**Hand-over after the visit to the leather and packaging workshops**

They want a pneumatic hot-stamping press: a heated die presses foil onto leather, card, wood or plastic and leaves a gold or coloured print. Today they use hand presses, and the print varies with the operator. We expect to sell 200 a year. Build cost should stay under 3,500 euro.

**Work**
- Print area: A4, 297 x 210 mm, long side across the press. Print must be even over all of it.
- Their dies are 7 mm thick. Work is up to 50 mm thick.
- At least 6 kN at 0.6 MPa shop air. Some users will turn the pressure up to 0.7 MPa.
- On soft goods up to 35 mm thick, the depth of the print must repeat whatever the pressure.
- Die temperature up to 250 °C. From cold to 150 °C in 15 minutes, on a 220 V, 16 A socket.
- Foil comes up to 220 mm wide on 1 inch cores. After each print the press brings 300 mm of fresh foil by itself, within 4 s.

**Operator**
- Work is loaded at least 150 mm forward of the pressing position, away from the heat. Moving it in and out takes less than 30 N by hand.
- Two-hand start to ISO 13851, with the buttons at least 260 mm apart.
- The head must stay up if the air fails.
- Work surface 700 to 860 mm above the floor, with leg room at least 300 mm deep under the front.

**Place**
- The press is moved between rooms, so it must roll through an 800 mm door. Ducts hang at 1,700 mm. The tail lift and floor allow 270 kg.
- Dry indoor workshop, one shift a day, people working close by.

**Design reasoning**

**What the numbers ask for**

Force comes first. A 125 mm cylinder with a 32 mm rod through both ends has 11,470 mm² of piston, so 0.6 MPa gives 6.9 kN. The next size down, 100 mm, gives 4.7 kN even if I forget its rod. At 0.7 MPa the larger one gives 8.0 kN, and I size everything in the load path for that.

Stroke follows from the work. With 80 mm, the die plate stands 81.5 mm above the table when raised and 1.5 mm above it when fully down. Take off the 7 mm die and 74.5 mm remains: enough for 50 mm of work, the foil and some air. At the bottom the die always reaches thin card, yet a bare die plate can't hit the table.

**A frame that is open on three sides**

Foil crosses from left to right and the operator loads from the front. Four columns would stand around both paths, so I choose a C-frame with its column behind. A casting would need a pattern and heavy machining, which 200 presses a year and the cost aim don't justify. Two S235 side plates, 15.88 mm thick, are cut, drilled and welded to a head plate, front plate, back plate and base plate.

The upper jaw is the weakest place, beside the lifting holes. If I count only the steel above those holes, 8,000 N x 138 mm on 24,000 mm³ gives 46 MPa, a fifth of the steel's 235 MPa yield. Static strength is ample; stiffness is what the thickness buys. Fatigue at the welds and round the holes has still to be worked out. The column, 180 mm deep, tilts by about 0.19 mrad, or 0.05 mm over a 250 mm die, and the jaws add to that. Doubling the side plates would add 34 kg and break the mass limit. Thinner ones would leave little steel round the M8 threads in their front edges.

The throat is only 278 mm high and hard to machine after welding. So the base plate is faced beforehand, and the head takes up what the welds pull. The rod's end presses straight on the ram plate and lifts it by a ring that floats 1.5 mm each way in the coupling. Four M12 studs level the platen. Two chromed 20 mm guide rods run in bronze bushes and stop the head from turning. If the ram plate warms by 100 K, their 270 mm pitch grows 0.3 mm, so the right bush is slotted 0.4 mm each way.

The cabinet carries only weight. It is mostly 1.9 mm sheet, laser-cut, folded, welded and powder-coated, with a recess 360 mm deep for the legs.

**The loading table**

The table and what moves with it weigh about 29 kg. On greased steel slides at a friction of 0.15 that is 43 N, already over the limit. I use two MGN15 ball rails under the table, in four carriages fixed to the bed around the ram's axis. The rear pair takes slightly more: 2.2 kN each at full force, against 9.1 kN static. The table comes 260 mm out. At 200 mm the rear 50 mm of a centred A4 sheet would still be behind the guard; at 260 mm its rear edge is 11 mm in front of it. For this the plate reaches 60 mm further back on both sides of the column, and the rails another 105 mm, so they still fill all four carriages when the table is out. A ball detent holds it home and a polyurethane buffer ends its travel.

Bed and table are steel plate. The carriages' seats are milled in one set-up, and the table's top is ground parallel to its rail seats.

**Depth stop**

Pressure alone can't repeat a print in soft leather. That is why the rod passes through the upper cap: a sleeve on its thread lands on an acetal buffer and ends the stroke. The sleeve has 47 mm of range, so the stroke can be cut to 33 mm. A stop beside the platen would sit in the heat and in the foil's way. The price is height, since the rod rises 80 mm with the head. The sleeve also lands with the cylinder's full force, 1.3 m above the floor, where a hand can rest. So a sheet steel hood on the upper cap encloses sleeve, buffer and rod. At 230 mm it is too deep for its 76 mm width to be folded from one blank, so its four walls are folded singly, then welded across the top and down the corners. Two screws free it for setting the stop, with the press switched off.

**Heat**

Platen, lid and die plate are 6061 aluminium, about 10 kg. Heating them by 130 K takes 10 x 900 x 130 = 1.2 MJ, or ten minutes at 2 kW before losses. One kilowatt would need twenty. Four 500 W cartridges lie in grooves cut half in the platen and half in the lid, which avoids deep drilling.

At 300 °C the platen has grown 1.3 mm at its bolts. It therefore grows from one dowel along a slot at another, and the 8 mm bolts have 11 mm holes above it. They screw into steel die rails, so no hot aluminium thread carries the platen. An 8 mm mica board and a 20 mm air gap keep heat from the ram plate. The die plate slides out forwards in a 45° dovetail, and dies are screwed on at the bench.

**Metering the foil**

If the rewind spool pulled the foil, each turn would bring more as the roll grew: 2.3 times more between a 29 mm core and a 68 mm roll. So a rubber roller and a sprung, knurled roller meter it. At 30 rpm the 54 mm roller moves 85 mm/s. A round belt drives the rewind at least 22% too fast and slips. The rewind sits above the rollers, which saves width. A lever opens the nip for threading, and bars on slotted arms set the foil's height.

**Making and buying**

Plate parts are cut and drilled, and milled only where something seats. Rods, rollers and collars are turned from bar, mostly free-cutting steel. I buy the cylinder, valve, regulator, ball rails, castors, gear motor, heaters and all the electrics.

**Assembly**

Weld and coat the cabinet and C-frame. Fit the cylinder, depth stop and coupling, then ram plate, platen and the hood over the depth stop. Build the table on the bed and bolt the bed to the frame. Lower the press through the deck, bolt it, and level the platen. Add the foil feed, then the air and electrics, and test.

**Check against the brief**

- A4 print: met, die plate 330 x 250 mm. Evenness: to be tested at working pressure.
- 50 mm work: met, 74.5 mm under a 7 mm die.
- Force: met, 6.9 kN at 0.6 MPa.
- Repeatable depth to 35 mm: the stop works up to 41.5 mm above the table; how closely the depth repeats as the pressure changes is to be tested.
- 250 °C: the heaters and controller are chosen for 300 °C; to be tested, as is the 15-minute warm-up. Socket: met, 2,040 W is 9.3 A.
- Foil: width met, with 267 mm between the rewind discs; 300 mm takes 3.5 s once the head is up. If the 4 s count from the print, 0.5 s is left for the rise; it has to be timed, and a slower one needs a faster gear motor.
- Loading: met, 260 mm forward, with a centred A4 sheet 11 mm in front of the guard. Hand force: I estimate 24 N, mostly the detent; to be tested.
- Buttons: met, 504 mm between centres. The rest of ISO 13851: not met, since the hand and elbow of one arm can work both bare buttons. Less than 550 mm apart, they need shrouds, which aren't drawn yet; the timing is to be tested.
- Head up without air: a check valve in the lower port holds it; to be tested.
- Work surface: met, 780 mm. Leg room: met, 360 mm.
- Door: met, about 710 mm deep with the table home and the castors at their worst. Height: met, 1,502 mm to the top of the depth stop's hood. Mass: about 243 kg from the parts' weights; to be weighed with the side guards and double valve.
- One shift a day: life isn't shown; the buyer has to give the strokes, and frame, valve and ball rails must be checked for them.
- People working close by: not met, since the sides are open and the valve isn't monitored.
- Cost: not costed; the parts list must be priced against 3,500 euro before release. The welded frame, sheet cabinet, stock bar and catalogue units serve it.

There are some weak spots, and all are still open. Full force on a rear corner of the die plate would put 9.0 kN on one carriage, practically its rating. It needs larger carriages, or the buyer must agree to keep small dies in the middle. Two-hand start can protect only the operator, because the sides stay open for the foil, and the single valve isn't monitored for a stuck spool. Even for the operator the buttons are too close, under 200 mm from the die: ISO 13855 asks for 1,600 mm/s times the stopping time, plus 250 mm without shrouds. That time must be measured and the buttons moved to suit. Fixed guards must keep fingers out at the sides and beside the column. Their openings for the foil and the platen's wires, and their distance from the die, have to be worked out. A monitored double valve must replace the single one. It needs room on the cabinet's wall, and a circuit in which the two-hand relay refuses the next stroke if either half of the valve sticks. All this adds cost and weight. The model that follows doesn't have these guards, the buttons' shrouds or the double valve yet, and mustn't be released without them.

design.py (build123d, millimetres) builds the pieces and their assembly, and ends with product, the parts list, where each made piece names the folder of its shop programs. Part 1 of 3:

FILE: design.py
"""Pneumatic hot-foil stamping press: C-frame, heated head, sliding table and foil feed on a castered cabinet."""
from functools import cache
from math import asin, cos, degrees, radians, sin, tan

from build123d import *


# Stock: inch plate and bar
PLATE_1_4, PLATE_5_16, PLATE_3_8, PLATE_1_2, PLATE_5_8, PLATE_3_4 = 6.35, 7.94, 9.53, 12.7, 15.88, 19.05
BAR_3_8, BAR_9_16, BAR_5_8 = 9.525, 14.287, 15.875
CLEAR = {3: 3.4, 4: 4.5, 5: 5.5, 6: 6.6, 8: 9, 10: 11, 12: 13.5}  # ISO 273 clearance holes
SINK = 2.24  # ISO 10642 head, in thread diameters
CLINCH = {3: (4.2, 6.3, 1.5), 4: (5.4, 7.9, 2)}  # self-clinching nuts: hole, body and height
FIT, PRESS = 0.1, 0.05  # taken off a running shaft; added to a pressed bush, whose bore closes by as much
SIDES = (-1, 1)


def grid(xs, ys):
    return [(x, y) for x in xs for y in ys]


def corners(dx, dy, x=0, y=0):
    return grid((x - dx, x + dx), (y - dy, y + dy))


def about(centre, points):
    return [(centre[0] + x, centre[1] + y) for x, y in points]


# Cabinet: x from its middle, y from its front, z from the floor
SHEET, BEND_R, COVER_T = 1.9, 2, 1.52
HALF, DEPTH, TOP = 330, 650, 737
FOOT_Z, FOOT_H, FOOT_W, FOOT_T, FOOT_R = 104, 38, 125, 3.04, 3
POST_X, POST_D, KNEE_Z, FASCIA_Z, SLOPE, INNER_Y = 255, 42, 543, 570, 35, 360
REAR_LIP = 30
WALL_Z, FOOT_X = FOOT_Z + FOOT_H, POST_X + FOOT_W / 2
DECK_Y = (TOP - FASCIA_Z) * tan(radians(SLOPE))
DECK_TOP = TOP + PLATE_3_8
FASCIA = Plane((0, 0, FASCIA_Z), x_dir=(1, 0, 0), z_dir=(0, -cos(radians(SLOPE)), sin(radians(SLOPE))))
ANCHOR_X, ANCHOR_Y, ANCHOR_D = 35, 135, 14
COVER_SCREWS = grid((-316, 316), (180, 440, 700))
CASTOR_Y, CASTOR_BOLTS, WHEEL_D, TRAIL, PAD_L = 48, corners(46, 31), 75, 28, 95
CASTOR_TURNS = (5, 5, -5, 195)

# Control panel: x across the fascia, y up its slope
PANEL_W, PANEL_H, PANEL_S = 424, 86, 122
PANEL_SCREWS = grid((-207, 0, 207), (-38, 38))
METER_XS, METER_CUT = (-143, -50), 45  # IEC 61554 cut-out for 48 x 48 instruments
MODE_X, POT_X, POWER_X, POWER_CUT = 33, 86, 152, (22, 30)
BUTTON_X, BUTTON_HOLE, BUTTON_TRAVEL = 252, 22.3, 3  # IEC 60947-5-1 mounting hole

# Left wall (y, z), right wall (y, z) and inner wall (x, z)
AIR_X, TUBE_D = -355, 12
VALVE_AT, VALVE_SCREWS = (165, 563), [(-16, -12), (16, -12)]
VALVE_L, VALVE_H, VALVE_D, VALVE_CAP_SCREWS = 110, 52, 50, [(-18, 17), (18, -17)]
VALVE_OUTS, VALVE_INS = (-16, 16), (-32, 0, 32)
BOX_AT, BOX_W, BOX_H, BOX_D, BOX_EAR, BOX_EAR_Z, BOX_TUBES = (182, 340), 76, 90, 50, 46, 15, (-17, 17)
FELT_W, FELT_H, FELT_T, FELT_LAYERS, GROMMET_D = BOX_W - 2 * COVER_T, BOX_H - 2 * COVER_T, 10, 5, 16
FILTER_AT, FILTER_OUT, FILTER_SCREWS = (478, 384), 55, [(-24, 54), (24, 54)]
TUBE_HOLES, COIL_HOLE = [(562, 638), (562, 616)], (404, 634)
INLET_AT, INLET_CUT, INLET_SCREWS = (560, 260), (33, 25), [(-21, 0), (21, 0)]  # IEC 60320 C20
DIN_Z, DIN_XS, RELAY_XS, RELAY_Z = 385, (-39, 155), (40, 102), 480
EARTH_AT, LUG_T, SPARE_HOLES, PLUG_AT = (-17, 432), 0.8, [(47, 432), (49, DIN_Z), (70, DIN_Z)], (44, 299)
WALL_NUTS = about(VALVE_AT, VALVE_SCREWS) + about(BOX_AT, grid((-BOX_EAR, BOX_EAR), [BOX_EAR_Z]))
GEAR_NUTS = grid(DIN_XS, [DIN_Z]) + grid(RELAY_XS, [RELAY_Z]) + [EARTH_AT]

# C-frame
AXIS_Y, FRAME_HALF, HEAD_Y, THROAT_Y, BACK_Y = 242, 98, 150, 430, 610
HEAD_Z, HEAD_END, FRAME_TOP, SHOULDER_Y, SHOULDER_SLOPE, THROAT_Z = 1025, 383, 1145, 335, 18, 1003
JAW_Y, JAW_Z = 165, 620  # lower jaw of the C
EAR_X, EAR_W, GUIDE_X, GUIDE_D, BUSH_D, BUSH_H = 163, 76, 135, 20, 25, 28
BASE_T, FRAME_GAP = 18, 2
CYLINDER_Z, BASE_Z = HEAD_Z + PLATE_3_4, DECK_TOP - BASE_T
SHOULDER_Z = FRAME_TOP - (BACK_Y - SHOULDER_Y) * tan(radians(SHOULDER_SLOPE))
SIDE_X = FRAME_HALF - PLATE_5_8 / 2
LEAD_Y, LEAD_ZS, LEAD_D, LIFT_HOLE = 525, (875, 982), 14, (380, 1058)
FRAME_EARTH = (500, 660)
GLANDS, DECK_TUBES = [(0, 490), (50, 535), (-50, 535)], [(14, 572), (-14, 572)]  # looms of heaters, motor and sensors; air tubes
GUIDE_ROD_D, GUIDE_FLOAT = 19.85, 0.4  # chromed, the rod has 0.07 of play; the rods' pitch grows 0.3 with the platen at 300 C
GREASE_Z, GREASE_D, GREASE_W = BUSH_H / 2, 22, 3
NAME_W, NAME_H, NAME_Z, NAME_T, RIVET_D = 116, 76, 1083, 0.76, 2
NAME_RIVETS = corners(NAME_W / 2 - 4, NAME_H / 2 - 4)

# Bed and table
BED_HALF, BED_Y, BED_END, BED_T, TABLE_LIFT = 210, 90, 525, PLATE_5_8, 17
BED_TOP = DECK_TOP + BED_T
TABLE_Z = DECK_TOP + TABLE_LIFT
BASE_BOLTS, DECK_BOLTS = grid((-45, 45), (200, 395)), grid((-170, 170), (200, 480))
TABLE_HALF, TABLE_D, TABLE_T, TABLE_TRAVEL = 245, 395, 17, 260
RUNNER_X, RUNNER_W, RUNNER_H, RUNNER_L, RUNNER_PITCH = 229, 31.75, BAR_5_8, 435, 100
RUNNER_Y = BED_Y + RUNNER_L / 2
RUNNER_SCREWS = grid((-RUNNER_X, RUNNER_X), (RUNNER_Y - RUNNER_PITCH, RUNNER_Y, RUNNER_Y + RUNNER_PITCH))
# MGN15 ball rails lie under the table and run in four MGN15H carriages round the ram's axis, which take the stamp
SLIDE_X, SLIDE_Y, SLIDE_W, SLIDE_H, SLIDE_L, SLIDE_STACK, SLIDE_HOLES = 125, 120, 15, 10, 470, 16, range(135, 590, 40)
CARRIAGE_W, CARRIAGE_H, CARRIAGE_L, CARRIAGE_YS, CARRIAGE_HOLES = 32, 12, 58.8, (175, 295), corners(12.5, 12.5)
CHANNEL_W, BED_FLOOR, SLIDE_SEAT = CARRIAGE_W + 2, 7, 4.5
TABLE_CHANNEL = BED_FLOOR + SLIDE_STACK - TABLE_LIFT
CARRIAGES = grid((-SLIDE_X, SLIDE_X), CARRIAGE_YS)
CARRIAGE_SCREWS = [point for centre in CARRIAGES for point in about(centre, CARRIAGE_HOLES)]
SLIDE_SCREWS = grid((-SLIDE_X, SLIDE_X), [y for y in SLIDE_HOLES if y < BED_Y + TABLE_D and y not in CARRIAGE_YS])
STOP_AT, STOP_HEAD, DETENT_AT, FIXTURE_HOLES = (0, 400), 16, (195, 160), corners(180, 110, 0, AXIS_Y)
BUMPER_D, BUMPER_H = 20, 15  # the head of a screw under the table runs in a slot of the bed, and meets this buffer at its front end
BUMPER_AT, STOP_SLOT, STOP_RUN = (STOP_AT[0], STOP_AT[1] - TABLE_TRAVEL - (STOP_HEAD + BUMPER_D) / 2), BUMPER_D + FIT, TABLE_TRAVEL + 22
SCREW_SEAT_D, SCREW_SEAT_H, DETENT_ACCESS, DETENT_SEAT = 11, 6.5, 14, 4.5
BAR_Z, BAR_H, BAR_DROP = TABLE_Z - RUNNER_H / 2, 32, 1
HANDLE_X, HANDLE_GRIP, HANDLE_OUT, HANDLE_W, HANDLE_T = 108, 88, 32, 22, 3.42

# Cylinder: bore 125, with the M27 x 2 rod ends and four M12 on a 110 square of ISO 15552; z from its mounting face
BORE, ROD_D, ROD_M, STROKE, CAP_W, CAP_H, BARREL_L, BOSS_H, CAP_SPIGOT = 125, 32, 27, 80, 140, 35, 158, 22, 14
CYLINDER_BOLTS = corners(55, 55)
BOSS_Z = CYLINDER_Z + 2 * CAP_H + BARREL_L + BOSS_H
ROD_THREAD, ROD_TOP = 54, 1415
BUFFER_H, SLEEVE_D, SLEEVE_H, SLEEVE_THREAD, STOP_NUT_D, STOP_NUT_H = 9, 52, 67, 27, 47, 14
SPANNER_D, SPANNER_DEPTH = 6, 5  # a hook spanner on each jams stop sleeve and nut
ROD_NECK = BOSS_Z + 2  # the rod's upper shoulder ends the stop sleeve's range
STOP_RANGE = BOSS_Z + BUFFER_H + SLEEVE_H - SLEEVE_THREAD - ROD_NECK
STOP_GUARD_W, STOP_GUARD_H, STOP_GUARD_BOLTS = 76, 230, CYLINDER_BOLTS[::3]  # clears the rod cap with the head up

# Heated head, at the bottom of its stroke; x and y from the cylinder's axis
DIE_W, DIE_D, DIE_T, PLATEN_Z = 330, 250, PLATE_5_16, 790
PLATEN_W, PLATEN_D, PLATEN_T, LID_T, BOARD_T, LEVEL_GAP, RAM_W, RAM_D = 396, 276, 18.5, PLATE_3_8, 8, 20, 350, 284
DIE_Z = PLATEN_Z - DIE_T
GROWTH_HOLE, SPRING_WASHER_T = 11, 2  # the platen grows 1.3 mm at its bolts by 300 C
DOWELS, DOWEL_D, DOWEL_L, DOWEL_DEPTH, DOWEL_FLOAT = [(0, 0), (0, -110)], 8, 36, 8, 1.5  # it grows from the first, along a slot at the second
DOWEL_SEAT = DOWEL_D - 0.02
LID_Z = PLATEN_Z + PLATEN_T
CARRIER_Z = LID_Z + LID_T + BOARD_T
RAM_Z = CARRIER_Z + PLATE_1_2 + LEVEL_GAP
RAM_TOP = RAM_Z + PLATE_5_8
HEATER_XS, HEATER_D, HEATER_L, HEATER_SCREW_Y = (-150, -50, 50, 150), BAR_3_8, 254, 100
PROBE_X, CUTOUT_X, EARTH_X = -100, 0, 100
LID_SCREWS, DIE_HOLES = corners(100, 70), grid((-120, -60, 0, 60, 120), (-70, 0, 70))
# The die plate slides in from the front, in a 45 degree dovetail, up to two screw heads
DIE_LAND, DIE_PLAY, DIE_RAIL_W, DIE_RAIL_T, DIE_GROOVE_W, CLAMP_Z, TONGUE_W, TONGUE_L = 2, 0.25, 25.4, BAR_3_8, 21, 4.2, 50, 18
DIE_RAIL_IN, DIE_STOPS = DIE_W / 2 + DIE_LAND + DIE_PLAY, grid((-125, 125), [DIE_D / 2 + 4.25])
DIE_RAIL_OUT, PLATEN_BOLT_X, PLATEN_BOLT_Y = DIE_RAIL_IN + DIE_RAIL_W, 183, 75
PLATEN_BOLTS, STUDS, COUPLING_BOLTS, BLOCK_AT = corners(PLATEN_BOLT_X, PLATEN_BOLT_Y), corners(140, 113), corners(32, 32), (-50, 120)
COUPLING_D, COUPLING_H, GUIDE_L, GUIDE_THREAD = 120, 18, 198, 22
# The piston rod's end presses on the ram plate, and lifts it by a ring that floats in the coupling
RING_D, RING_H, NECK_D, NECK_H, RING_FLOAT, RECESS_H, ROD_PLAY = 56, 9, 40, 10, 1.5, 10, 0.2
RING_PIN_X, RING_PIN_D, RING_PIN_DEPTH = 21, 5.2, 6.5  # a face spanner holds the ring while the rod nut jams it
ROD_END = RAM_TOP + ROD_PLAY
ROD_SHOULDER = ROD_END + ROD_THREAD
GUARD_W, GUARD_H, GUARD_SCREW_X, VENT_D, VENT_X, VENT_Z, VENT_PITCH = 354, 97, 120, 7, 104, 38, (16, 13)

# Foil feed: (x, z) as seen from the front
RAIL_Y, CHEEK_Y = THROAT_Y - PLATE_1_2, 105
CHEEK_BACK = CHEEK_Y + PLATE_1_2
RAIL_END, RAIL_Z, RAIL_TOP, CHEEK_XS, CHEEK_H, REAR_TOP, POST_W = -335, 960, 1001, (228, 422), 72, 1043, 64
FEED_X, FEED_Z, REWIND_Z, SUPPLY_AT = 314, 998, 1107, (-310, 982)
RAIL_SCREW_ZS, POST_TOP = (970, 991), REWIND_Z + 22
TIES, TIE_D, TIE_THREAD, BAR_THREAD = corners(78, 25, 328, FEED_Z), 12.7, 18, 20
PIVOTS, ARM_TILT, STRIP_Z = [(-230, 982), (260, FEED_Z)], 12, 802
ARM_W, ARM_L, ARM_T, ARM_SLOT, HANGER_STUD = 25, 212, 4.76, (118, 201), 28
ROLLER_D, CORE_D, JOURNAL_D, JOURNAL_FRONT, JOURNAL_BACK, FLANGE_T, END_PLAY = 54, 38.1, 15, 32, 56, 3, 0.3
SLEEVE_BORE = CORE_D + 0.1
ROLLER_Y = CHEEK_BACK + FLANGE_T + END_PLAY
ROLLER_L = RAIL_Y - FLANGE_T - END_PLAY - ROLLER_Y
PINCH_D, PIN_D, PIN_L, NIP_SQUEEZE, NIP_LIFT = 44.45, 10, 14, 0.2, 3
PINCH_X = FEED_X + (ROLLER_D + PINCH_D) / 2 - NIP_SQUEEZE
BLOCK_L, BLOCK_H, POCKET_D, POCKET_DEPTH, SLOT_END = 24, 20, 9, 3, 402
NIP_SPRING_D, NIP_WIRE, NIP_SPRING_L, NIP_FREE = 8.5, 1.3, 24, 31
NIP_SPRING_X = PINCH_X + BLOCK_L / 2 - POCKET_DEPTH
# A shaft with two flats turns against lugs on the pinch blocks and holds the nip open; its lever is behind the rear cheek
CAM_AT, CAM_PIN, CAM_PIN_L, CAM_FLAT, CAM_FLAT_L, CAM_GAP, CAM_TURN, LUG_W, LUG_H = (384, 973), 7, 8, 3.8, 6, 0.6, 100, 7, 66
CAM_L, CAM_SEAT, LUG_X = RAIL_Y - CHEEK_BACK - 2 * END_PLAY, CAM_PIN_L + 0.5, CAM_AT[0] + CAM_FLAT + CAM_GAP - PINCH_X
LEVER_L, LEVER_W, LEVER_HUB, LEVER_STOP_R, LEVER_GAP = 60, 14, 22, 16, 2
LEVER_MEETS = degrees(asin((LEVER_W + 8.5) / 2 / LEVER_STOP_R))  # arm and finger each meet the head of one M5 screw
LEVER_STOP = (CAM_AT[0] + LEVER_STOP_R * cos(radians(CAM_TURN + LEVER_MEETS)), CAM_AT[1] + LEVER_STOP_R * sin(radians(CAM_TURN + LEVER_MEETS)))
SEAT_D, BUSH_HEAD_D, SHAFT_D = 20, 26, 14
SPINDLE_L, REWIND_Y = 450, 98  # the spindle holds a roll as wide as the die plate, with its brake
BEARING_BORE, BEARING_D, BEARING_W, BEARING_FLANGE, BEARING_GRIP = 12, 21, 5, 1.1, 0.01  # F6801
HOUSING_D, HOUSING_HEAD, HOUSING_SEAT, PULLEY_BOSS, REWIND_TAIL = 25, 7, 26, 1.5, 24
BEARING_YS = (RAIL_Y - HOUSING_HEAD - BEARING_FLANGE, RAIL_Y + HOUSING_SEAT + BEARING_FLANGE)
REWIND_STEPS = [(SHAFT_D - FIT, BEARING_YS[0] - REWIND_Y), (BEARING_BORE + BEARING_GRIP, BEARING_YS[1] - BEARING_YS[0]), (BEARING_BORE - FIT, REWIND_TAIL)]
DISC_D, DISC_T, HUB_D, HUB_L, CONE_D, CONE_L, WEDGE_D = 68, 5, 28, 14, 25, 12, 27
CORE_L, COLLAR_D, COLLAR_L, COLLAR_Y = 110, 42, 20, 150
DRAG_D, DRAG_WIRE, DRAG_FREE = 20, 1.6, 140
NOSE_D, NOSE_L = 16.5, 44  # the collar's nose guides the drag spring and keeps it from closing up
KNOB_D, KNOB_L, KNOB_BORE = 46, 20, 15
MOTOR_W, GEARBOX_L, MOTOR_BOLTS, MOTOR_SHAFT, SPACER_L = 70, 32, corners(29, 29), 10, 75
JAWS_Y, JAWS_D, JAWS_L, JAWS_SCREWS = 458, 30, 35, (6, 29)
MOTOR_Y = THROAT_Y + SPACER_L + COVER_T
SHROUD_W, SHROUD_H, SHROUD_D = 76, 168, 71
BELT_D, GROOVE_D, BELT_Y, DRIVE_PITCH, REWIND_PITCH, SHEAVE_L = 3, 5, 451, 50, 22, 10
DISC_FACE = 388  # the rear edge of the foil, on both spindles
DRAG_Y = DISC_FACE - CORE_L - DISC_T - HUB_L


def facing(z_dir, x_dir):
    """Gives a function that places a piece at a point with its z axis this way."""
    return lambda x, y, z: Location(Plane((x, y, z), x_dir=x_dir, z_dir=z_dir))


up, down = facing((0, 0, 1), (1, 0, 0)), facing((0, 0, -1), (1, 0, 0))
front, back = facing((0, -1, 0), (1, 0, 0)), facing((0, 1, 0), (-1, 0, 0))
left, right = facing((-1, 0, 0), (0, -1, 0)), facing((1, 0, 0), (0, 1, 0))
PORT_D, FILTER_PORT_D = 16.66, 13.16  # ISO 228 G3/8 and G1/4
FILTER_PORTS = [front(0, -26.5, 0), back(0, 26.5, 0)]
VALVE_PORTS = [way(u, side * VALVE_H / 2, VALVE_D / 2) for side, way, us in ((1, back, VALVE_OUTS), (-1, front, VALVE_INS)) for u in us]
VALVE_CAP_HOLES = [way(side * VALVE_L / 2, v, VALVE_D / 2 - u) for side, way in zip(SIDES, (left, right)) for u, v in VALVE_CAP_SCREWS]


# Features, each added to the open BuildPart
def block(xs, ys, zs, mode=Mode.ADD):
    with Locations((sum(xs) / 2, sum(ys) / 2, sum(zs) / 2)):
        Box(abs(xs[1] - xs[0]), abs(ys[1] - ys[0]), abs(zs[1] - zs[0]), mode=mode)


def slab(w, h, z0, z1, r=0, at=(0, 0), mode=Mode.ADD):
    with BuildSketch(Plane.XY.offset(z0)) as outline, Locations(at):
        RectangleRounded(w, h, r) if r else Rectangle(w, h)
    extrude(outline.sketch, z1 - z0, mode=mode)


def prism(points, length, plane=Plane.XY, mode=Mode.ADD):
    with BuildSketch(plane) as outline:
        Polygon(*points, align=None)
    extrude(outline.sketch, length, dir=plane.z_dir, mode=mode)


def boss(d, z0, z1, *places):
    with Locations(*places or [(0, 0)]), Locations((0, 0, (z0 + z1) / 2)):
        Cylinder(d / 2, abs(z1 - z0))


def hexagon(flats, z0, z1, mode=Mode.ADD):
    with BuildSketch(Plane.XY.offset(z0)) as outline:
        RegularPolygon(flats / 2, 6, major_radius=False)
    extrude(outline.sketch, z1 - z0, mode=mode)


def holes(d, places=((0, 0),), depth=None):
    with Locations(*places):
        Hole(d / 2, depth)


def sunk_holes(m, points, z):
    with Locations(*[(x, y, z) for x, y in points]):
        CounterSinkHole(CLEAR[m] / 2, SINK * m / 2, counter_sink_angle=90)


def folded(plane, points, t, r, length):
    """Sheet of thickness t along a middle line, bent with inside radius r."""
    with BuildSketch(plane) as section:
        with BuildLine():
            FilletPolyline(*points, radius=r + t / 2)
        trace(line_width=t)
    extrude(section.sketch, length, dir=plane.z_dir)


def revolved(*profile):
    """A body of (diameter, z) points about the z axis."""
    with BuildSketch(Plane.XZ) as section:
        Polygon((0, profile[0][1]), *[(d / 2, z) for d, z in profile], (0, profile[-1][1]), align=None)
    revolve(section.sketch, Axis.Z)


def stepped(*steps, z=0, edge=0.5):
    """A shaft of (diameter, length) steps from z upward, its outer corners chamfered."""
    profile, sizes = [], [d for d, _ in steps]
    for i, (d, length) in enumerate(steps):
        profile += [(d - 2 * edge, z), (d, z + edge)] if d > max(sizes[:i], default=0) else [(d, z)]
        z += length
        profile += [(d, z - edge), (d - 2 * edge, z)] if d > max(sizes[i + 1:], default=0) else [(d, z)]
    revolved(*profile)


def set_screw_hole(d, z, bore):
    holes(6, [back(0, d / 2, z)], (d - bore) / 2 + 2)

# Cabinet
def make_wall(side):
    mid, top = SHEET / 2, TOP - SHEET
    bend = BEND_R + SHEET
    inset = SHEET / cos(radians(SLOPE))
    section = [(POST_X + mid, POST_D), (POST_X + mid, mid), (HALF - mid, mid), (HALF - mid, DEPTH - mid), (HALF - REAR_LIP, DEPTH - mid)]
    with BuildPart() as wall:
        folded(Plane.XY.offset(WALL_Z), [(side * x, y) for x, y in section], SHEET, BEND_R, top - WALL_Z)
        with BuildSketch(Plane.YZ) as outline:
            Polygon((0, WALL_Z), (DEPTH, WALL_Z), (DEPTH, top), (DECK_Y + inset - SHEET * tan(radians(SLOPE)), top),
                    (bend, FASCIA_Z + (bend - inset) / tan(radians(SLOPE))), (bend, FASCIA_Z), (0, FASCIA_Z), align=None)
            fillet(outline.vertices().group_by(Axis.Y)[-1].sort_by(Axis.X)[0], BEND_R + 1)
        extrude(amount=HALF, both=True, mode=Mode.INTERSECT)
        block((0, side * (HALF - SHEET)), (0, POST_D), (FASCIA_Z, TOP), Mode.SUBTRACT)
        holes(CLINCH[4][0], [back(x, DEPTH, z) for x, z in COVER_SCREWS], 3)
        if side < 0:
            mounts = {CLINCH[4][0]: WALL_NUTS, CLEAR[6]: about(FILTER_AT, FILTER_SCREWS), GROMMET_D: TUBE_HOLES, 9: [COIL_HOLE]}
            for d, points in mounts.items():
                holes(d, [left(-HALF, y, z) for y, z in points], 3)
        else:
            holes(CLINCH[3][0], [right(HALF, y, z) for y, z in about(INLET_AT, INLET_SCREWS)], 3)
            with Locations(right(HALF, *INLET_AT)):
                Box(*INLET_CUT, 6, mode=Mode.SUBTRACT)
    return wall.part

def make_hood():
    mid = SHEET / 2
    section = [(mid, KNEE_Z), (mid, FASCIA_Z - mid * tan(radians(SLOPE / 2))),
               (DECK_Y + mid * tan(radians(45 - SLOPE / 2)), TOP - mid), (DEPTH, TOP - mid)]
    with BuildPart() as hood:
        folded(Plane.YZ.offset(-HALF), section, SHEET, BEND_R, 2 * HALF)
        with Locations(FASCIA), Locations(*grid([side * (HALF + POST_X) / 2 for side in SIDES], [1.5])):
            Box(HALF - POST_X, 40, 60, align=(Align.CENTER, Align.MAX, Align.CENTER), mode=Mode.SUBTRACT)  # the posts fill these corners
        with Locations(FASCIA), Locations((0, PANEL_S)):
            Box(PANEL_W - 22, PANEL_H - 22, 6, mode=Mode.SUBTRACT)
            holes(CLINCH[3][0], PANEL_SCREWS, 3)
            holes(BUTTON_HOLE, [(-BUTTON_X, 0), (BUTTON_X, 0)], 3)
        slab(2 * FRAME_HALF + 8, BACK_Y - JAW_Y + 8, TOP - SHEET, TOP, 4, (0, (JAW_Y + BACK_Y) / 2), Mode.SUBTRACT)  # for the frame's jaw
        holes(CLEAR[10], [(x, y, TOP) for x, y in DECK_BOLTS], 3)
        holes(DETENT_ACCESS, [(*DETENT_AT, TOP)], 3)
    return hood.part


def make_inner_wall():
    mid, half = SHEET / 2, HALF - SHEET
    section = [(SHEET, KNEE_Z + mid), (INNER_Y + mid, KNEE_Z + mid), (INNER_Y + mid, WALL_Z + mid), (DEPTH - 5, WALL_Z + mid)]
    with BuildPart() as wall:  # roof of the knee space and floor of the switch room
        folded(Plane.YZ.offset(-half), section, SHEET, BEND_R, 2 * half)
        for side in SIDES:
            block((side * (POST_X - 1), side * (POST_X + 5)), (0, POST_D + 1), (KNEE_Z, FASCIA_Z), Mode.SUBTRACT)
            block((side * (half - 3), side * HALF), (0, 5), (KNEE_Z, FASCIA_Z), Mode.SUBTRACT)
        for d, points in {CLINCH[4][0]: GEAR_NUTS, 6: SPARE_HOLES, 16: [PLUG_AT]}.items():
            holes(d, [front(x, INNER_Y, z) for x, z in points], 3)
    return wall.part


def make_foot_rail(side):
    x, z = (FOOT_W - FOOT_T) / 2, FOOT_H - FOOT_T / 2
    with BuildPart() as rail:
        folded(Plane.XZ.offset(-DEPTH / 2), [(-x, 0), (-x, z), (x, z), (x, 0)], FOOT_T, FOOT_R, DEPTH)
        holes(ANCHOR_D, grid([side * ANCHOR_X], (-ANCHOR_Y, ANCHOR_Y)))
    return rail.part


def make_rail_cap():
    with BuildPart() as cap:
        with BuildSketch() as outline:
            Rectangle(FOOT_W - 2 * FOOT_T, FOOT_H - FOOT_T, align=(Align.CENTER, Align.MIN))
            fillet(outline.vertices().group_by(Axis.Y)[-1], FOOT_R + 0.2)
        extrude(amount=-FOOT_T)
    return cap.part


def make_castor_pad():
    with BuildPart() as pad:
        slab(FOOT_W - 2 * FOOT_T, PAD_L, 0, PLATE_5_16, at=(0, FOOT_T + PAD_L / 2 - CASTOR_Y))
        holes(8, CASTOR_BOLTS)
    return pad.part


def make_rear_cover():
    with BuildPart() as cover:
        slab(2 * HALF - 8, TOP - WALL_Z - 2, 0, COVER_T, 3, (0, (TOP + WALL_Z) / 2))
        holes(CLEAR[4], COVER_SCREWS)
        with BuildSketch(), Locations((0, 230), (0, 650)), GridLocations(120, 14, 3, 3):
            SlotOverall(100, 4)
        extrude(amount=COVER_T, mode=Mode.SUBTRACT)
    return cover.part


def make_deck():
    with BuildPart() as deck:
        slab(2 * HALF, DEPTH - DECK_Y - 2, 0, PLATE_3_8, 5, (0, (DEPTH + DECK_Y + 2) / 2))
        # It roofs the switch room, inside the column too; a bead of silicone closes the gap round the frame
        slab(2 * (FRAME_HALF + FRAME_GAP), THROAT_Y - JAW_Y + 2 * FRAME_GAP, 0, PLATE_3_8, 2, (0, (JAW_Y + THROAT_Y) / 2), Mode.SUBTRACT)
        for side in SIDES:
            slab(PLATE_5_8 + 2 * FRAME_GAP, BACK_Y - JAW_Y + 2 * FRAME_GAP, 0, PLATE_3_8, 2, (side * SIDE_X, (JAW_Y + BACK_Y) / 2), Mode.SUBTRACT)
        holes(16, GLANDS)
        holes(GROMMET_D + 1, DECK_TUBES)
        holes(CLEAR[10], DECK_BOLTS)
        holes(DETENT_ACCESS, [DETENT_AT])
    return deck.part


def make_control_panel():
    with BuildPart() as panel:
        slab(PANEL_W, PANEL_H, 0, COVER_T, 2)
        for x in METER_XS:
            slab(METER_CUT, METER_CUT, 0, COVER_T, at=(x, 0), mode=Mode.SUBTRACT)
        slab(*POWER_CUT, 0, COVER_T, at=(POWER_X, 0), mode=Mode.SUBTRACT)
        holes(16.3, [(MODE_X, 0)])
        holes(10.3, [(POT_X, 0)])
        holes(CLEAR[3], PANEL_SCREWS)
    return panel.part


def make_silencer_box():
    mid, bend = COVER_T / 2, COVER_T + BEND_R
    x, y, z = BOX_W / 2 - mid, BOX_H / 2 - mid, BOX_D - mid
    with BuildPart() as box:
        folded(Plane.XZ.offset(bend - BOX_H / 2), [(-x, 0), (-x, z), (x, z), (x, 0)], COVER_T, BEND_R, BOX_H - 2 * bend)
        slab(BOX_W, 24, 0, bend + 2, at=(0, BOX_EAR_Z), mode=Mode.SUBTRACT)  # relief beside the ears
        folded(Plane.YZ.offset(bend - BOX_W / 2), [(-y, 0), (-y, z), (y, z), (y, 0)], COVER_T, BEND_R, BOX_W - 2 * bend)
        for side in SIDES:
            folded(Plane.XZ.offset(-BOX_EAR_Z - 10), [(side * x, bend + 2), (side * x, mid), (side * (BOX_EAR + 7), mid)], COVER_T, BEND_R, 20)
        holes(CLEAR[4], grid((-BOX_EAR, BOX_EAR), [BOX_EAR_Z]))
        holes(GROMMET_D, [back(u, BOX_H / 2, -HALF - AIR_X) for u in BOX_TUBES], 3)
        holes(7, [front(u, -BOX_H / 2, v) for u, v in grid((-20, 0, 20), (15, 30))], 3)  # exhaust
    return box.part


def make_silencer_felt():
    with BuildPart() as felt:  # a stack of these, squeezed between box and wall, covers the outlet and every seam
        slab(FELT_W, FELT_H, 0, FELT_T, 1)
        slab(FELT_W - 2 * FELT_T, FELT_H, 0, FELT_T, 3, (0, FELT_T), Mode.SUBTRACT)
    return felt.part


# C-frame
def make_frame_side():
    face = HEAD_Y + PLATE_3_8
    with BuildPart() as side:
        prism([(JAW_Y, BASE_Z), (THROAT_Y, BASE_Z), (THROAT_Y, THROAT_Z), (HEAD_END, HEAD_Z), (HEAD_END, CYLINDER_Z), (face, CYLINDER_Z),
               (face, FRAME_TOP), (SHOULDER_Y, FRAME_TOP), (BACK_Y, SHOULDER_Z), (BACK_Y, JAW_Z), (JAW_Y + 120, JAW_Z), (JAW_Y, JAW_Z + 60)], PLATE_5_8)
        holes(LEAD_D, grid([LEAD_Y], LEAD_ZS))
        holes(4, [FRAME_EARTH])
        holes(10, [LIFT_HOLE])
        holes(8, [left(THROAT_Y, z, PLATE_5_8 / 2) for z in RAIL_SCREW_ZS], 22)
    return side.part


def make_head_plate():
    with BuildPart() as plate:
        block((-FRAME_HALF, FRAME_HALF), (HEAD_Y - AXIS_Y, HEAD_END - AXIS_Y), (0, PLATE_3_4))
        slab(2 * EAR_X, EAR_W, 0, PLATE_3_4, 3)
        holes(62)
        holes(CLEAR[12], CYLINDER_BOLTS)
        holes(BUSH_D, [(-GUIDE_X, 0), (GUIDE_X, 0)])
    return plate.part


def make_front_plate():
    with BuildPart() as plate:
        block((-FRAME_HALF, FRAME_HALF), (0, FRAME_TOP - CYLINDER_Z), (0, PLATE_3_8))
        holes(RIVET_D, about((0, NAME_Z - CYLINDER_Z), NAME_RIVETS))
    return plate.part


def make_back_plate():
    half, inset, start = FRAME_HALF - PLATE_5_8, 10, SHOULDER_Y + 35
    rise = tan(radians(SHOULDER_SLOPE))
    with BuildPart() as plate:
        folded(Plane.YZ.offset(-half), [(BACK_Y - inset, DECK_TOP + 1), (BACK_Y - inset, SHOULDER_Z + inset * (rise - 1)),
                                        (start, SHOULDER_Z + (BACK_Y - start) * rise - inset)], PLATE_1_4, 8, 2 * half)
    return plate.part


def make_base_plate():
    with BuildPart() as plate:
        block((-FRAME_HALF, FRAME_HALF), (JAW_Y, THROAT_Y), (0, BASE_T))
        holes(CLEAR[12], BASE_BOLTS)
    return plate.part


def make_nameplate():
    with BuildPart() as plate:
        slab(NAME_W, NAME_H, 0, NAME_T, 3)
        holes(RIVET_D + 0.3, NAME_RIVETS)
    return plate.part


def make_guide_bush(slotted):
    with BuildPart() as bush:
        stepped((BUSH_D + PRESS, 19), (32, BUSH_H), z=-19)
        holes(GUIDE_D)
        if slotted:  # the right rod moves along this slot as the ram plate warms
            with BuildSketch():
                SlotCenterToCenter(2 * GUIDE_FLOAT, GUIDE_D)
            extrude(amount=BUSH_H, both=True, mode=Mode.SUBTRACT)
        with Locations((0, 0, GREASE_Z)):
            Cylinder(GREASE_D / 2, GREASE_W, mode=Mode.SUBTRACT)
        set_screw_hole(32, GREASE_Z, GUIDE_D)
    return bush.part


# Bed and table
def make_bed():
    with BuildPart() as bed:
        block((-BED_HALF, BED_HALF), (BED_Y, BED_END), (0, BED_T))
        block((-FRAME_HALF - 3, FRAME_HALF + 3), (THROAT_Y - 3, BED_END), (0, BED_T), Mode.SUBTRACT)
        for side in SIDES:
            slab(CHANNEL_W, BED_END - BED_Y, BED_FLOOR, BED_T, at=(side * SLIDE_X, (BED_Y + BED_END) / 2), mode=Mode.SUBTRACT)
        with Locations(*[down(x, y, 0) for x, y in CARRIAGE_SCREWS]):
            CounterSinkHole(CLEAR[3] / 2, SINK * 3 / 2, counter_sink_angle=90)
        with BuildSketch(), Locations(BUMPER_AT), Locations((0, STOP_RUN / 2)):
            SlotCenterToCenter(STOP_RUN, STOP_SLOT, rotation=90)  # its front end seats the table's buffer
        extrude(amount=BED_T, mode=Mode.SUBTRACT)
        holes(12, BASE_BOLTS)
        holes(10, DECK_BOLTS + [DETENT_AT])
    return bed.part


def make_table_buffer():
    with BuildPart() as buffer:
        boss(BUMPER_D, 0, BUMPER_H)
    return buffer.part


def make_table():
    with BuildPart() as table:
        slab(2 * TABLE_HALF, TABLE_D, 0, TABLE_T, 2, (0, BED_Y + TABLE_D / 2))
        block((-FRAME_HALF - 3, FRAME_HALF + 3), (THROAT_Y - 5, BED_Y + TABLE_D), (0, TABLE_T), Mode.SUBTRACT)  # for the column
        with Locations(*[(x, y, TABLE_T) for x, y in RUNNER_SCREWS]):
            CounterBoreHole(CLEAR[6] / 2, SCREW_SEAT_D / 2, SCREW_SEAT_H)
        for side in SIDES:
            slab(CHANNEL_W, TABLE_D, 0, TABLE_CHANNEL, at=(side * SLIDE_X, BED_Y + TABLE_D / 2), mode=Mode.SUBTRACT)
        holes(3, [(x, y, TABLE_CHANNEL) for x, y in SLIDE_SCREWS], 8)
        holes(8, FIXTURE_HOLES)
        holes(10, [STOP_AT])
        holes(DETENT_SEAT, [DETENT_AT])
    return table.part


def make_runner():
    with BuildPart() as runner:  # carries the front bar, and shuts the gap under the table's side
        slab(RUNNER_W, RUNNER_L, -RUNNER_H, 0)
        holes(6, grid([0], (-RUNNER_PITCH, 0, RUNNER_PITCH)))
        holes(10, [front(0, -RUNNER_L / 2, -RUNNER_H / 2)], 22)
    return runner.part


def make_table_bar():
    with BuildPart() as bar:
        slab(2 * TABLE_HALF, BAR_H, 0, PLATE_3_8, 1, (0, -BAR_DROP))
        holes(CLEAR[10], [(-RUNNER_X, 0), (RUNNER_X, 0)])
        holes(6, [(-HANDLE_X, 0), (HANDLE_X, 0)])
    return bar.part


def make_handle():
    mid, end, root = HANDLE_T / 2, HANDLE_X + HANDLE_W / 2, HANDLE_GRIP + 5
    bow = [(-end, mid), (-root, mid), (-HANDLE_GRIP, HANDLE_OUT), (HANDLE_GRIP, HANDLE_OUT), (root, mid), (end, mid)]
    with BuildPart() as handle:
        folded(Plane.XZ.offset(-HANDLE_W / 2), bow, HANDLE_T, 3.5, HANDLE_W)
        tips = handle.edges().filter_by(Axis.Z).group_by(Axis.X)
        fillet(tips[0] + tips[-1], 9)
        holes(CLEAR[6], [(-HANDLE_X, 0), (HANDLE_X, 0)])
    return handle.part


# Depth stop and heated head
def make_buffer():
    with BuildPart() as ring:
        stepped((SLEEVE_D, BUFFER_H))
        holes(ROD_D + 1)
    return ring.part


def make_stop_sleeve():
    with BuildPart() as sleeve:
        stepped((SLEEVE_D, SLEEVE_H), edge=1.5)
        holes(ROD_M)
        holes(ROD_D + 1, depth=SLEEVE_H - SLEEVE_THREAD)
        holes(SPANNER_D, [back(0, SLEEVE_D / 2, SLEEVE_H - SLEEVE_THREAD / 2)], SPANNER_DEPTH)
    return sleeve.part


def make_stop_nut():
    with BuildPart() as nut:
        stepped((STOP_NUT_D, STOP_NUT_H), edge=2)
        holes(ROD_M)
        holes(SPANNER_D, [back(0, STOP_NUT_D / 2, STOP_NUT_H / 2)], SPANNER_DEPTH)
    return nut.part


def make_stop_guard():
    mid, bend = COVER_T / 2, COVER_T + BEND_R
    x, y, z = STOP_GUARD_W / 2 - mid, CAP_W / 2 - mid, STOP_GUARD_H - mid
    with BuildPart() as guard:  # a hood over the depth stop, with a foot on each side, on the cylinder's top cap; its walls are folded singly, then welded at the top and down the corners
        folded(Plane.XZ.offset(bend - CAP_W / 2), [(-CAP_W / 2, mid), (-x, mid), (-x, z), (x, z), (x, mid), (CAP_W / 2, mid)], COVER_T, BEND_R, CAP_W - 2 * bend)
        folded(Plane.YZ.offset(bend - STOP_GUARD_W / 2), [(-y, 0), (-y, z), (y, z), (y, 0)], COVER_T, BEND_R, STOP_GUARD_W - 2 * bend)
        holes(CLEAR[12], STOP_GUARD_BOLTS)
    return guard.part


def make_coupling():
    with BuildPart() as coupling:
        stepped((COUPLING_D, COUPLING_H), edge=1)
        holes(NECK_D + 2 * RING_FLOAT)
        holes(RING_D + 2 * RING_FLOAT, depth=RECESS_H)
        holes(8, COUPLING_BOLTS)
    return coupling.part


def make_lifting_ring():
    with BuildPart() as ring:
        stepped((RING_D, RING_H), (NECK_D, NECK_H), z=-RING_H)
        holes(ROD_M)
        holes(RING_PIN_D, [(side * RING_PIN_X, 0, -RING_H) for side in SIDES], RING_PIN_DEPTH)
    return ring.part


def make_ram_plate():
    with BuildPart() as plate:
        slab(RAM_W, RAM_D, 0, PLATE_5_8, 2)
        holes(CLEAR[8], COUPLING_BOLTS)
        holes(CLEAR[12], STUDS)
        holes(CLEAR[10], [(-GUIDE_X, 0), (GUIDE_X, 0)])  # the rods find their bushes before they are bolted tight
        holes(4, [BLOCK_AT])
        holes(5, [front(side * GUARD_SCREW_X, -RAM_D / 2, PLATE_5_8 / 2) for side in SIDES], 15)
    return plate.part


def make_guide_rod():
    with BuildPart() as rod:
        stepped((GUIDE_ROD_D, GUIDE_L))
        holes(10, depth=GUIDE_THREAD)
        holes(5, [back(0, 0, GUIDE_THREAD + 10)])  # for a tommy bar
    return rod.part


def make_carrier_plate():
    with BuildPart() as plate:
        slab(PLATEN_W, PLATEN_D, 0, PLATE_1_2, 2)
        holes(GROWTH_HOLE, PLATEN_BOLTS)
        holes(12, STUDS)
        holes(DOWEL_SEAT, DOWELS)
    return plate.part


def make_insulator():
    with BuildPart() as board:
        slab(PLATEN_W, PLATEN_D, 0, BOARD_T, 2)
        holes(GROWTH_HOLE, PLATEN_BOLTS + DOWELS)
    return board.part

def make_platen():
    with BuildPart() as platen:  # split at the heaters, which lie in a half-round groove of each half
        slab(PLATEN_W, PLATEN_D, 0, PLATEN_T, 2)
        holes(HEATER_D, [back(x, 0, PLATEN_T) for x in HEATER_XS])
        holes(5, grid(HEATER_XS, [HEATER_SCREW_Y]))
        for side in SIDES:
            block((side * (DIE_RAIL_OUT - DIE_GROOVE_W), side * DIE_RAIL_OUT), (-PLATEN_D, PLATEN_D), (0, DIE_RAIL_T - DIE_T), Mode.SUBTRACT)
        holes(CLEAR[8], PLATEN_BOLTS)
        holes(6, [(x, y, PLATEN_T) for x, y in LID_SCREWS], 15)
        holes(5, DIE_STOPS, 12)
        holes(DOWEL_D + 0.03, [(*DOWELS[0], PLATEN_T)], DOWEL_DEPTH)
        with BuildSketch(Plane.XY.offset(PLATEN_T)), Locations(DOWELS[1]):
            SlotCenterToCenter(2 * DOWEL_FLOAT, DOWEL_D + 0.05, rotation=90)
        extrude(amount=-DOWEL_DEPTH, mode=Mode.SUBTRACT)
        holes(6, [back(PROBE_X, PLATEN_D / 2, PLATEN_T / 2)], 18)
        holes(4, [back(x, PLATEN_D / 2, PLATEN_T / 2) for x in (CUTOUT_X, EARTH_X)], 15)
    return platen.part


def make_platen_lid():
    with BuildPart() as lid:
        slab(PLATEN_W, PLATEN_D, 0, LID_T, 2)
        holes(HEATER_D, [back(x, 0, 0) for x in HEATER_XS])
        holes(GROWTH_HOLE, PLATEN_BOLTS + DOWELS)
        sunk_holes(6, LID_SCREWS, LID_T)
    return lid.part


def make_die_rail():
    tip, heel = DIE_RAIL_IN - PLATEN_BOLT_X, DIE_RAIL_OUT - PLATEN_BOLT_X
    with BuildPart() as rail:  # also the nut of two platen bolts, so that no aluminium thread carries the platen
        prism([(tip, 0), (heel, 0), (heel, DIE_RAIL_T), (tip + DIE_RAIL_T - DIE_LAND, DIE_RAIL_T), (tip, DIE_LAND)], PLATEN_D, Plane.XZ.offset(-PLATEN_D / 2))
        holes(8, grid([0], (-PLATEN_BOLT_Y, PLATEN_BOLT_Y)))
        holes(5, [right(heel, 0, CLAMP_Z)])  # the clamp screw goes in on the right
    return rail.part

def make_die_plate():
    face, rise = DIE_W / 2, DIE_T - DIE_LAND
    edge = [(face, 0), (face + rise, rise), (face + rise, DIE_T)]
    with BuildPart() as plate:  # aluminium, so that it grows with the platen; dies are screwed to it on the bench
        prism(edge + [(-x, z) for x, z in edge[::-1]], DIE_D, Plane.XZ.offset(-DIE_D / 2))
        slab(TONGUE_W, 2 * TONGUE_L, 0, DIE_T, 6, (0, -DIE_D / 2))
        holes(8, [(0, -(DIE_D + TONGUE_L) / 2)])  # for the setter's hook
        holes(4, DIE_HOLES)
    return plate.part


def make_guard():
    with BuildPart() as guard:
        slab(GUARD_W, GUARD_H - 1, 0, SHEET, 2, (0, (GUARD_H + 1) / 2))  # the die plate passes under it
        with Locations((-VENT_X, VENT_Z), (VENT_X, VENT_Z)), GridLocations(*VENT_PITCH, 7, 5):
            Hole(VENT_D / 2)
        holes(CLEAR[5], grid((-GUARD_SCREW_X, GUARD_SCREW_X), [RAM_Z + PLATE_5_8 / 2 - PLATEN_Z]))
    return guard.part


# Foil feed
def cheek_features(outside):
    """What both cheeks have: the roller's seat, the pinch block's window, and the holes for ties, arm and nip screw."""
    holes(SEAT_D, [(FEED_X, FEED_Z)])
    slab(BLOCK_L + 2 * NIP_LIFT, BLOCK_H + 0.6, 0, PLATE_1_2, at=(PINCH_X, FEED_Z), mode=Mode.SUBTRACT)
    block((PINCH_X, SLOT_END), (FEED_Z - 6.5, FEED_Z + 6.5), (0, PLATE_1_2), Mode.SUBTRACT)
    holes(8, [right(CHEEK_XS[1], FEED_Z, PLATE_1_2 / 2)], CHEEK_XS[1] - SLOT_END)
    holes(8, [PIVOTS[1]])
    with Locations(*[outside(x, z) for x, z in TIES]):
        CounterSinkHole(CLEAR[6] / 2, SINK * 3, counter_sink_angle=90)


def make_foil_rail():
    (x0, x1), post = CHEEK_XS, POST_W / 2
    with BuildPart() as rail:
        prism([(RAIL_END, RAIL_Z), (x1, RAIL_Z), (x1, REAR_TOP), (FEED_X + post, REAR_TOP), (FEED_X + post, POST_TOP), (FEED_X - post, POST_TOP),
               (FEED_X - post, REAR_TOP), (x0, REAR_TOP), (x0, RAIL_TOP), (RAIL_END, RAIL_TOP)], PLATE_1_2)
        chamfer(rail.edges().filter_by(Axis.Z).group_by(Axis.Y)[-1], 8)
        fillet(rail.edges().filter_by(Axis.Z), 3)
        cheek_features(lambda x, z: down(x, z, 0))
        holes(HOUSING_D, [(FEED_X, REWIND_Z)])
        holes(CAM_PIN, [CAM_AT])
        holes(CLEAR[8], grid((-SIDE_X, SIDE_X), RAIL_SCREW_ZS) + [SUPPLY_AT])
        holes(8, [PIVOTS[0]])
        holes(5, about((FEED_X, FEED_Z), MOTOR_BOLTS) + [LEVER_STOP])
    return rail.part


def make_front_cheek():
    with BuildPart() as cheek:
        slab(CHEEK_XS[1] - CHEEK_XS[0], CHEEK_H, 0, PLATE_1_2, 3, (sum(CHEEK_XS) / 2, FEED_Z))
        cheek_features(lambda x, z: up(x, z, PLATE_1_2))
        holes(CAM_PIN, [CAM_AT], CAM_SEAT)
    return cheek.part


def make_tie_rod():
    with BuildPart() as rod:
        stepped((TIE_D, RAIL_Y - CHEEK_BACK))
        holes(6, [(0, 0, 0), (0, 0, RAIL_Y - CHEEK_BACK)], TIE_THREAD)
    return rod.part


def make_hanger_rod():
    with BuildPart() as rod:
        stepped((8, HANGER_STUD - 3), (6.2, 3), (BAR_9_16, RAIL_Y - CHEEK_Y), z=-HANGER_STUD, edge=0.9)
        holes(8, [(0, 0, RAIL_Y - CHEEK_Y)], BAR_THREAD)
    return rod.part


def make_stripper_arm():
    with BuildPart() as arm:
        slab(ARM_W, ARM_L + 11, 0, ARM_T, 6, (0, (ARM_L - 11) / 2))
        holes(CLEAR[8])
        with BuildSketch(), Locations((0, sum(ARM_SLOT) / 2)):
            SlotCenterToCenter(ARM_SLOT[1] - ARM_SLOT[0], 8.5, rotation=90)
        extrude(amount=ARM_T, mode=Mode.SUBTRACT)
    return arm.part


def make_stripper_bar():
    with BuildPart() as bar:
        stepped((BAR_9_16, THROAT_Y - CHEEK_Y))
        holes(8, [(0, 0, 0), (0, 0, THROAT_Y - CHEEK_Y)], BAR_THREAD)
    return bar.part


def make_supply_spindle():
    with BuildPart() as spindle:
        stepped((SHAFT_D - FIT, SPINDLE_L))
        holes(8, depth=BAR_THREAD)
    return spindle.part


def make_rewind_shaft():
    with BuildPart() as shaft:  # its shoulder bears on the front bearing, and its pulley on the rear one
        stepped(*REWIND_STEPS, edge=0.2)
    return shaft.part


def make_foil_disc(root):
    face = HUB_L + DISC_T
    with BuildPart() as disc:  # a 1 inch foil core turns on a root of CONE_D, and is wedged fast on one of WEDGE_D
        revolved((HUB_D - 1, 0), (HUB_D, 0.5), (HUB_D, HUB_L), (DISC_D - 1, HUB_L), (DISC_D, HUB_L + 0.5), (DISC_D, face - 0.5), (DISC_D - 1, face),
                 (root, face), (CONE_D, face + CONE_L / 2), (CONE_D - 5, face + CONE_L))
        holes(SHAFT_D)
        set_screw_hole(HUB_D, HUB_L / 2, SHAFT_D)
    return disc.part


def make_collar():
    with BuildPart() as collar:
        stepped((NOSE_D, NOSE_L), (COLLAR_D, COLLAR_L), z=-NOSE_L)
        holes(SHAFT_D)
        set_screw_hole(COLLAR_D, COLLAR_L / 2, SHAFT_D)
    return collar.part


def make_drag_spring():
    with BuildPart() as spring:
        boss(DRAG_D, 0, DRAG_Y - COLLAR_Y)
        holes(DRAG_D - 2 * DRAG_WIRE)
    return spring.part


def make_nip_spring():
    with BuildPart() as spring:
        boss(NIP_SPRING_D, 0, NIP_SPRING_L)
        holes(NIP_SPRING_D - 2 * NIP_WIRE)
    return spring.part


def make_roller_core():
    with BuildPart() as core:
        stepped((JOURNAL_D - FIT, JOURNAL_FRONT), (CORE_D, ROLLER_L), (JOURNAL_D - FIT, JOURNAL_BACK), z=-JOURNAL_FRONT)
    return core.part


def make_roller_sleeve():
    with BuildPart() as sleeve:
        boss(ROLLER_D, 2, ROLLER_L - 2)
        holes(SLEEVE_BORE)
    return sleeve.part


def make_roller_bush():
    with BuildPart() as bush:
        stepped((SEAT_D + PRESS, 12), (BUSH_HEAD_D, FLANGE_T), z=-12)
        holes(JOURNAL_D)
    return bush.part


def make_rewind_housing():
    tail, seat = HOUSING_D - 0.2, HOUSING_D + PRESS
    with BuildPart() as housing:
        revolved((tail - 1, -HOUSING_SEAT), (tail, 0.5 - HOUSING_SEAT), (tail, -PLATE_1_2 - 1), (seat, -PLATE_1_2), (seat, 0),
                 (29, 0), (30, 0.5), (30, HOUSING_HEAD - 0.5), (29, HOUSING_HEAD))
        holes(BEARING_D - BEARING_GRIP)
    return housing.part


def make_hand_knob():
    with BuildPart() as knob:
        stepped((KNOB_D, KNOB_L), edge=1.5)
        holes(JOURNAL_D, depth=KNOB_BORE)
        set_screw_hole(KNOB_D, 8, JOURNAL_D)
    return knob.part


def make_pinch_roller():
    with BuildPart() as roller:  # knurled
        stepped((PIN_D - FIT, PIN_L), (PINCH_D, ROLLER_L), (PIN_D - FIT, PIN_L), z=-PIN_L)
    return roller.part


def make_pinch_block():
    with BuildPart() as slider:
        slab(BLOCK_L, BLOCK_H, -PLATE_1_2, 0, 1)
        with BuildSketch() as flange:  # with a lug above and below, so that one piece serves both cheeks
            with Locations((-BLOCK_L / 2, 0)):
                Rectangle(BLOCK_L / 2 + LUG_X, BLOCK_H + 8, align=(Align.MIN, Align.CENTER))
            with Locations((LUG_X, 0)):
                Rectangle(LUG_W, LUG_H, align=(Align.MIN, Align.CENTER))
            roots = flange.vertices().group_by(Axis.X)[1].sort_by(Axis.Y)[1:3]
            fillet(flange.vertices() - roots, 1)
            fillet(flange.vertices().filter_by(lambda v: abs(v.X - LUG_X) < 0.01 and abs(v.Y) < BLOCK_H), 4)
        extrude(amount=FLANGE_T)
        holes(PIN_D)
        holes(POCKET_D, [right(BLOCK_L / 2, 0, -PLATE_1_2 / 2)], POCKET_DEPTH)
    return slider.part


def make_release_cam():
    with BuildPart() as cam:
        stepped((CAM_PIN - 2 * FIT, CAM_PIN_L), (BAR_9_16, CAM_L), (CAM_PIN - 2 * FIT, END_PLAY + PLATE_1_2 + LEVER_GAP + PLATE_3_8), z=-CAM_PIN_L)
        for z in (0, CAM_L - CAM_FLAT_L):
            block((-BAR_9_16, -CAM_FLAT), (-BAR_9_16, BAR_9_16), (z, z + CAM_FLAT_L), Mode.SUBTRACT)
    return cam.part


def make_release_lever():
    with BuildPart() as lever:
        with BuildSketch():
            Circle(LEVER_HUB / 2)
            for length, angle in ((LEVER_L, 0), (LEVER_STOP_R, CAM_TURN + 2 * LEVER_MEETS)):
                with PolarLocations(length / 2, 1, angle):
                    SlotCenterToCenter(length, LEVER_W)
        extrude(amount=PLATE_3_8)
        holes(CAM_PIN)
        set_screw_hole(LEVER_HUB, PLATE_3_8 / 2, CAM_PIN)
    return lever.part


def belt_groove(pitch, z):
    with Locations((0, 0, z)):
        Torus((pitch - BELT_D + GROOVE_D) / 2, GROOVE_D / 2, mode=Mode.SUBTRACT)


def make_drive_pulley():
    with BuildPart() as pulley:
        stepped((30, HUB_L), (DRIVE_PITCH, SHEAVE_L))
        belt_groove(DRIVE_PITCH, HUB_L + SHEAVE_L / 2)
        holes(JOURNAL_D)
        set_screw_hole(30, HUB_L / 2, JOURNAL_D)
    return pulley.part


def make_rewind_pulley():
    with BuildPart() as pulley:
        stepped((15, PULLEY_BOSS), (REWIND_PITCH, SHEAVE_L), (HUB_D, 12), z=-PULLEY_BOSS, edge=0.3)
        belt_groove(REWIND_PITCH, SHEAVE_L / 2)
        holes(BEARING_BORE)
        set_screw_hole(HUB_D, SHEAVE_L + 6, BEARING_BORE)
    return pulley.part


def make_belt_guard():
    mid, bend, half = COVER_T / 2, COVER_T + BEND_R, SHROUD_W / 2
    x, low, high = half - mid, mid - half, SHROUD_H - half - mid
    with BuildPart() as guard:  # a tray over belt and pulleys, between the motor and its spacers
        folded(Plane.XZ.offset(half + bend - SHROUD_H), [(-x, SHROUD_D), (-x, mid), (x, mid), (x, SHROUD_D)], COVER_T, BEND_R, SHROUD_H - 2 * bend)
        folded(Plane.YZ.offset(bend - half), [(low, SHROUD_D), (low, mid), (high, mid), (high, SHROUD_D)], COVER_T, BEND_R, SHROUD_W - 2 * bend)
        holes(MOTOR_SHAFT + 6)
        holes(CLEAR[5], MOTOR_BOLTS)
        holes(8, [right(half, 0, MOTOR_Y - JAWS_Y - JAWS_SCREWS[1])], 3)  # reaches the set screw on the motor's shaft
    return guard.part


# Standard parts, modelled simply
FLATS = {4: 7, 6: 10, 8: 13, 10: 16, 12: 18, 16: 24, 22: 27, 27: 41}
KEYS = {3: 2, 4: 2.5, 5: 3, 6: 4, 8: 5, 10: 6, 12: 10}
HEADS = {"ISO4762": {3: (5.5, 3), 4: (7, 4), 5: (8.5, 5), 6: (10, 6), 8: (13, 8), 10: (STOP_HEAD, 10), 12: (18, 12)}, "ISO7045": {3: (5.6, 2.4), 4: (8, 3.1)},
         "ISO7380": {5: (9.5, 2.75), 6: (10.5, 3.3), 8: (14, 4.4), 10: (17.5, 5.5)}}
NUT_H = {"ISO4032": {6: 5.2, 8: 6.8, 12: 10.8}, "ISO4035": {8: 4, 10: 5, 12: 6, 16: 8, 22: 5, 27: 13.5}}
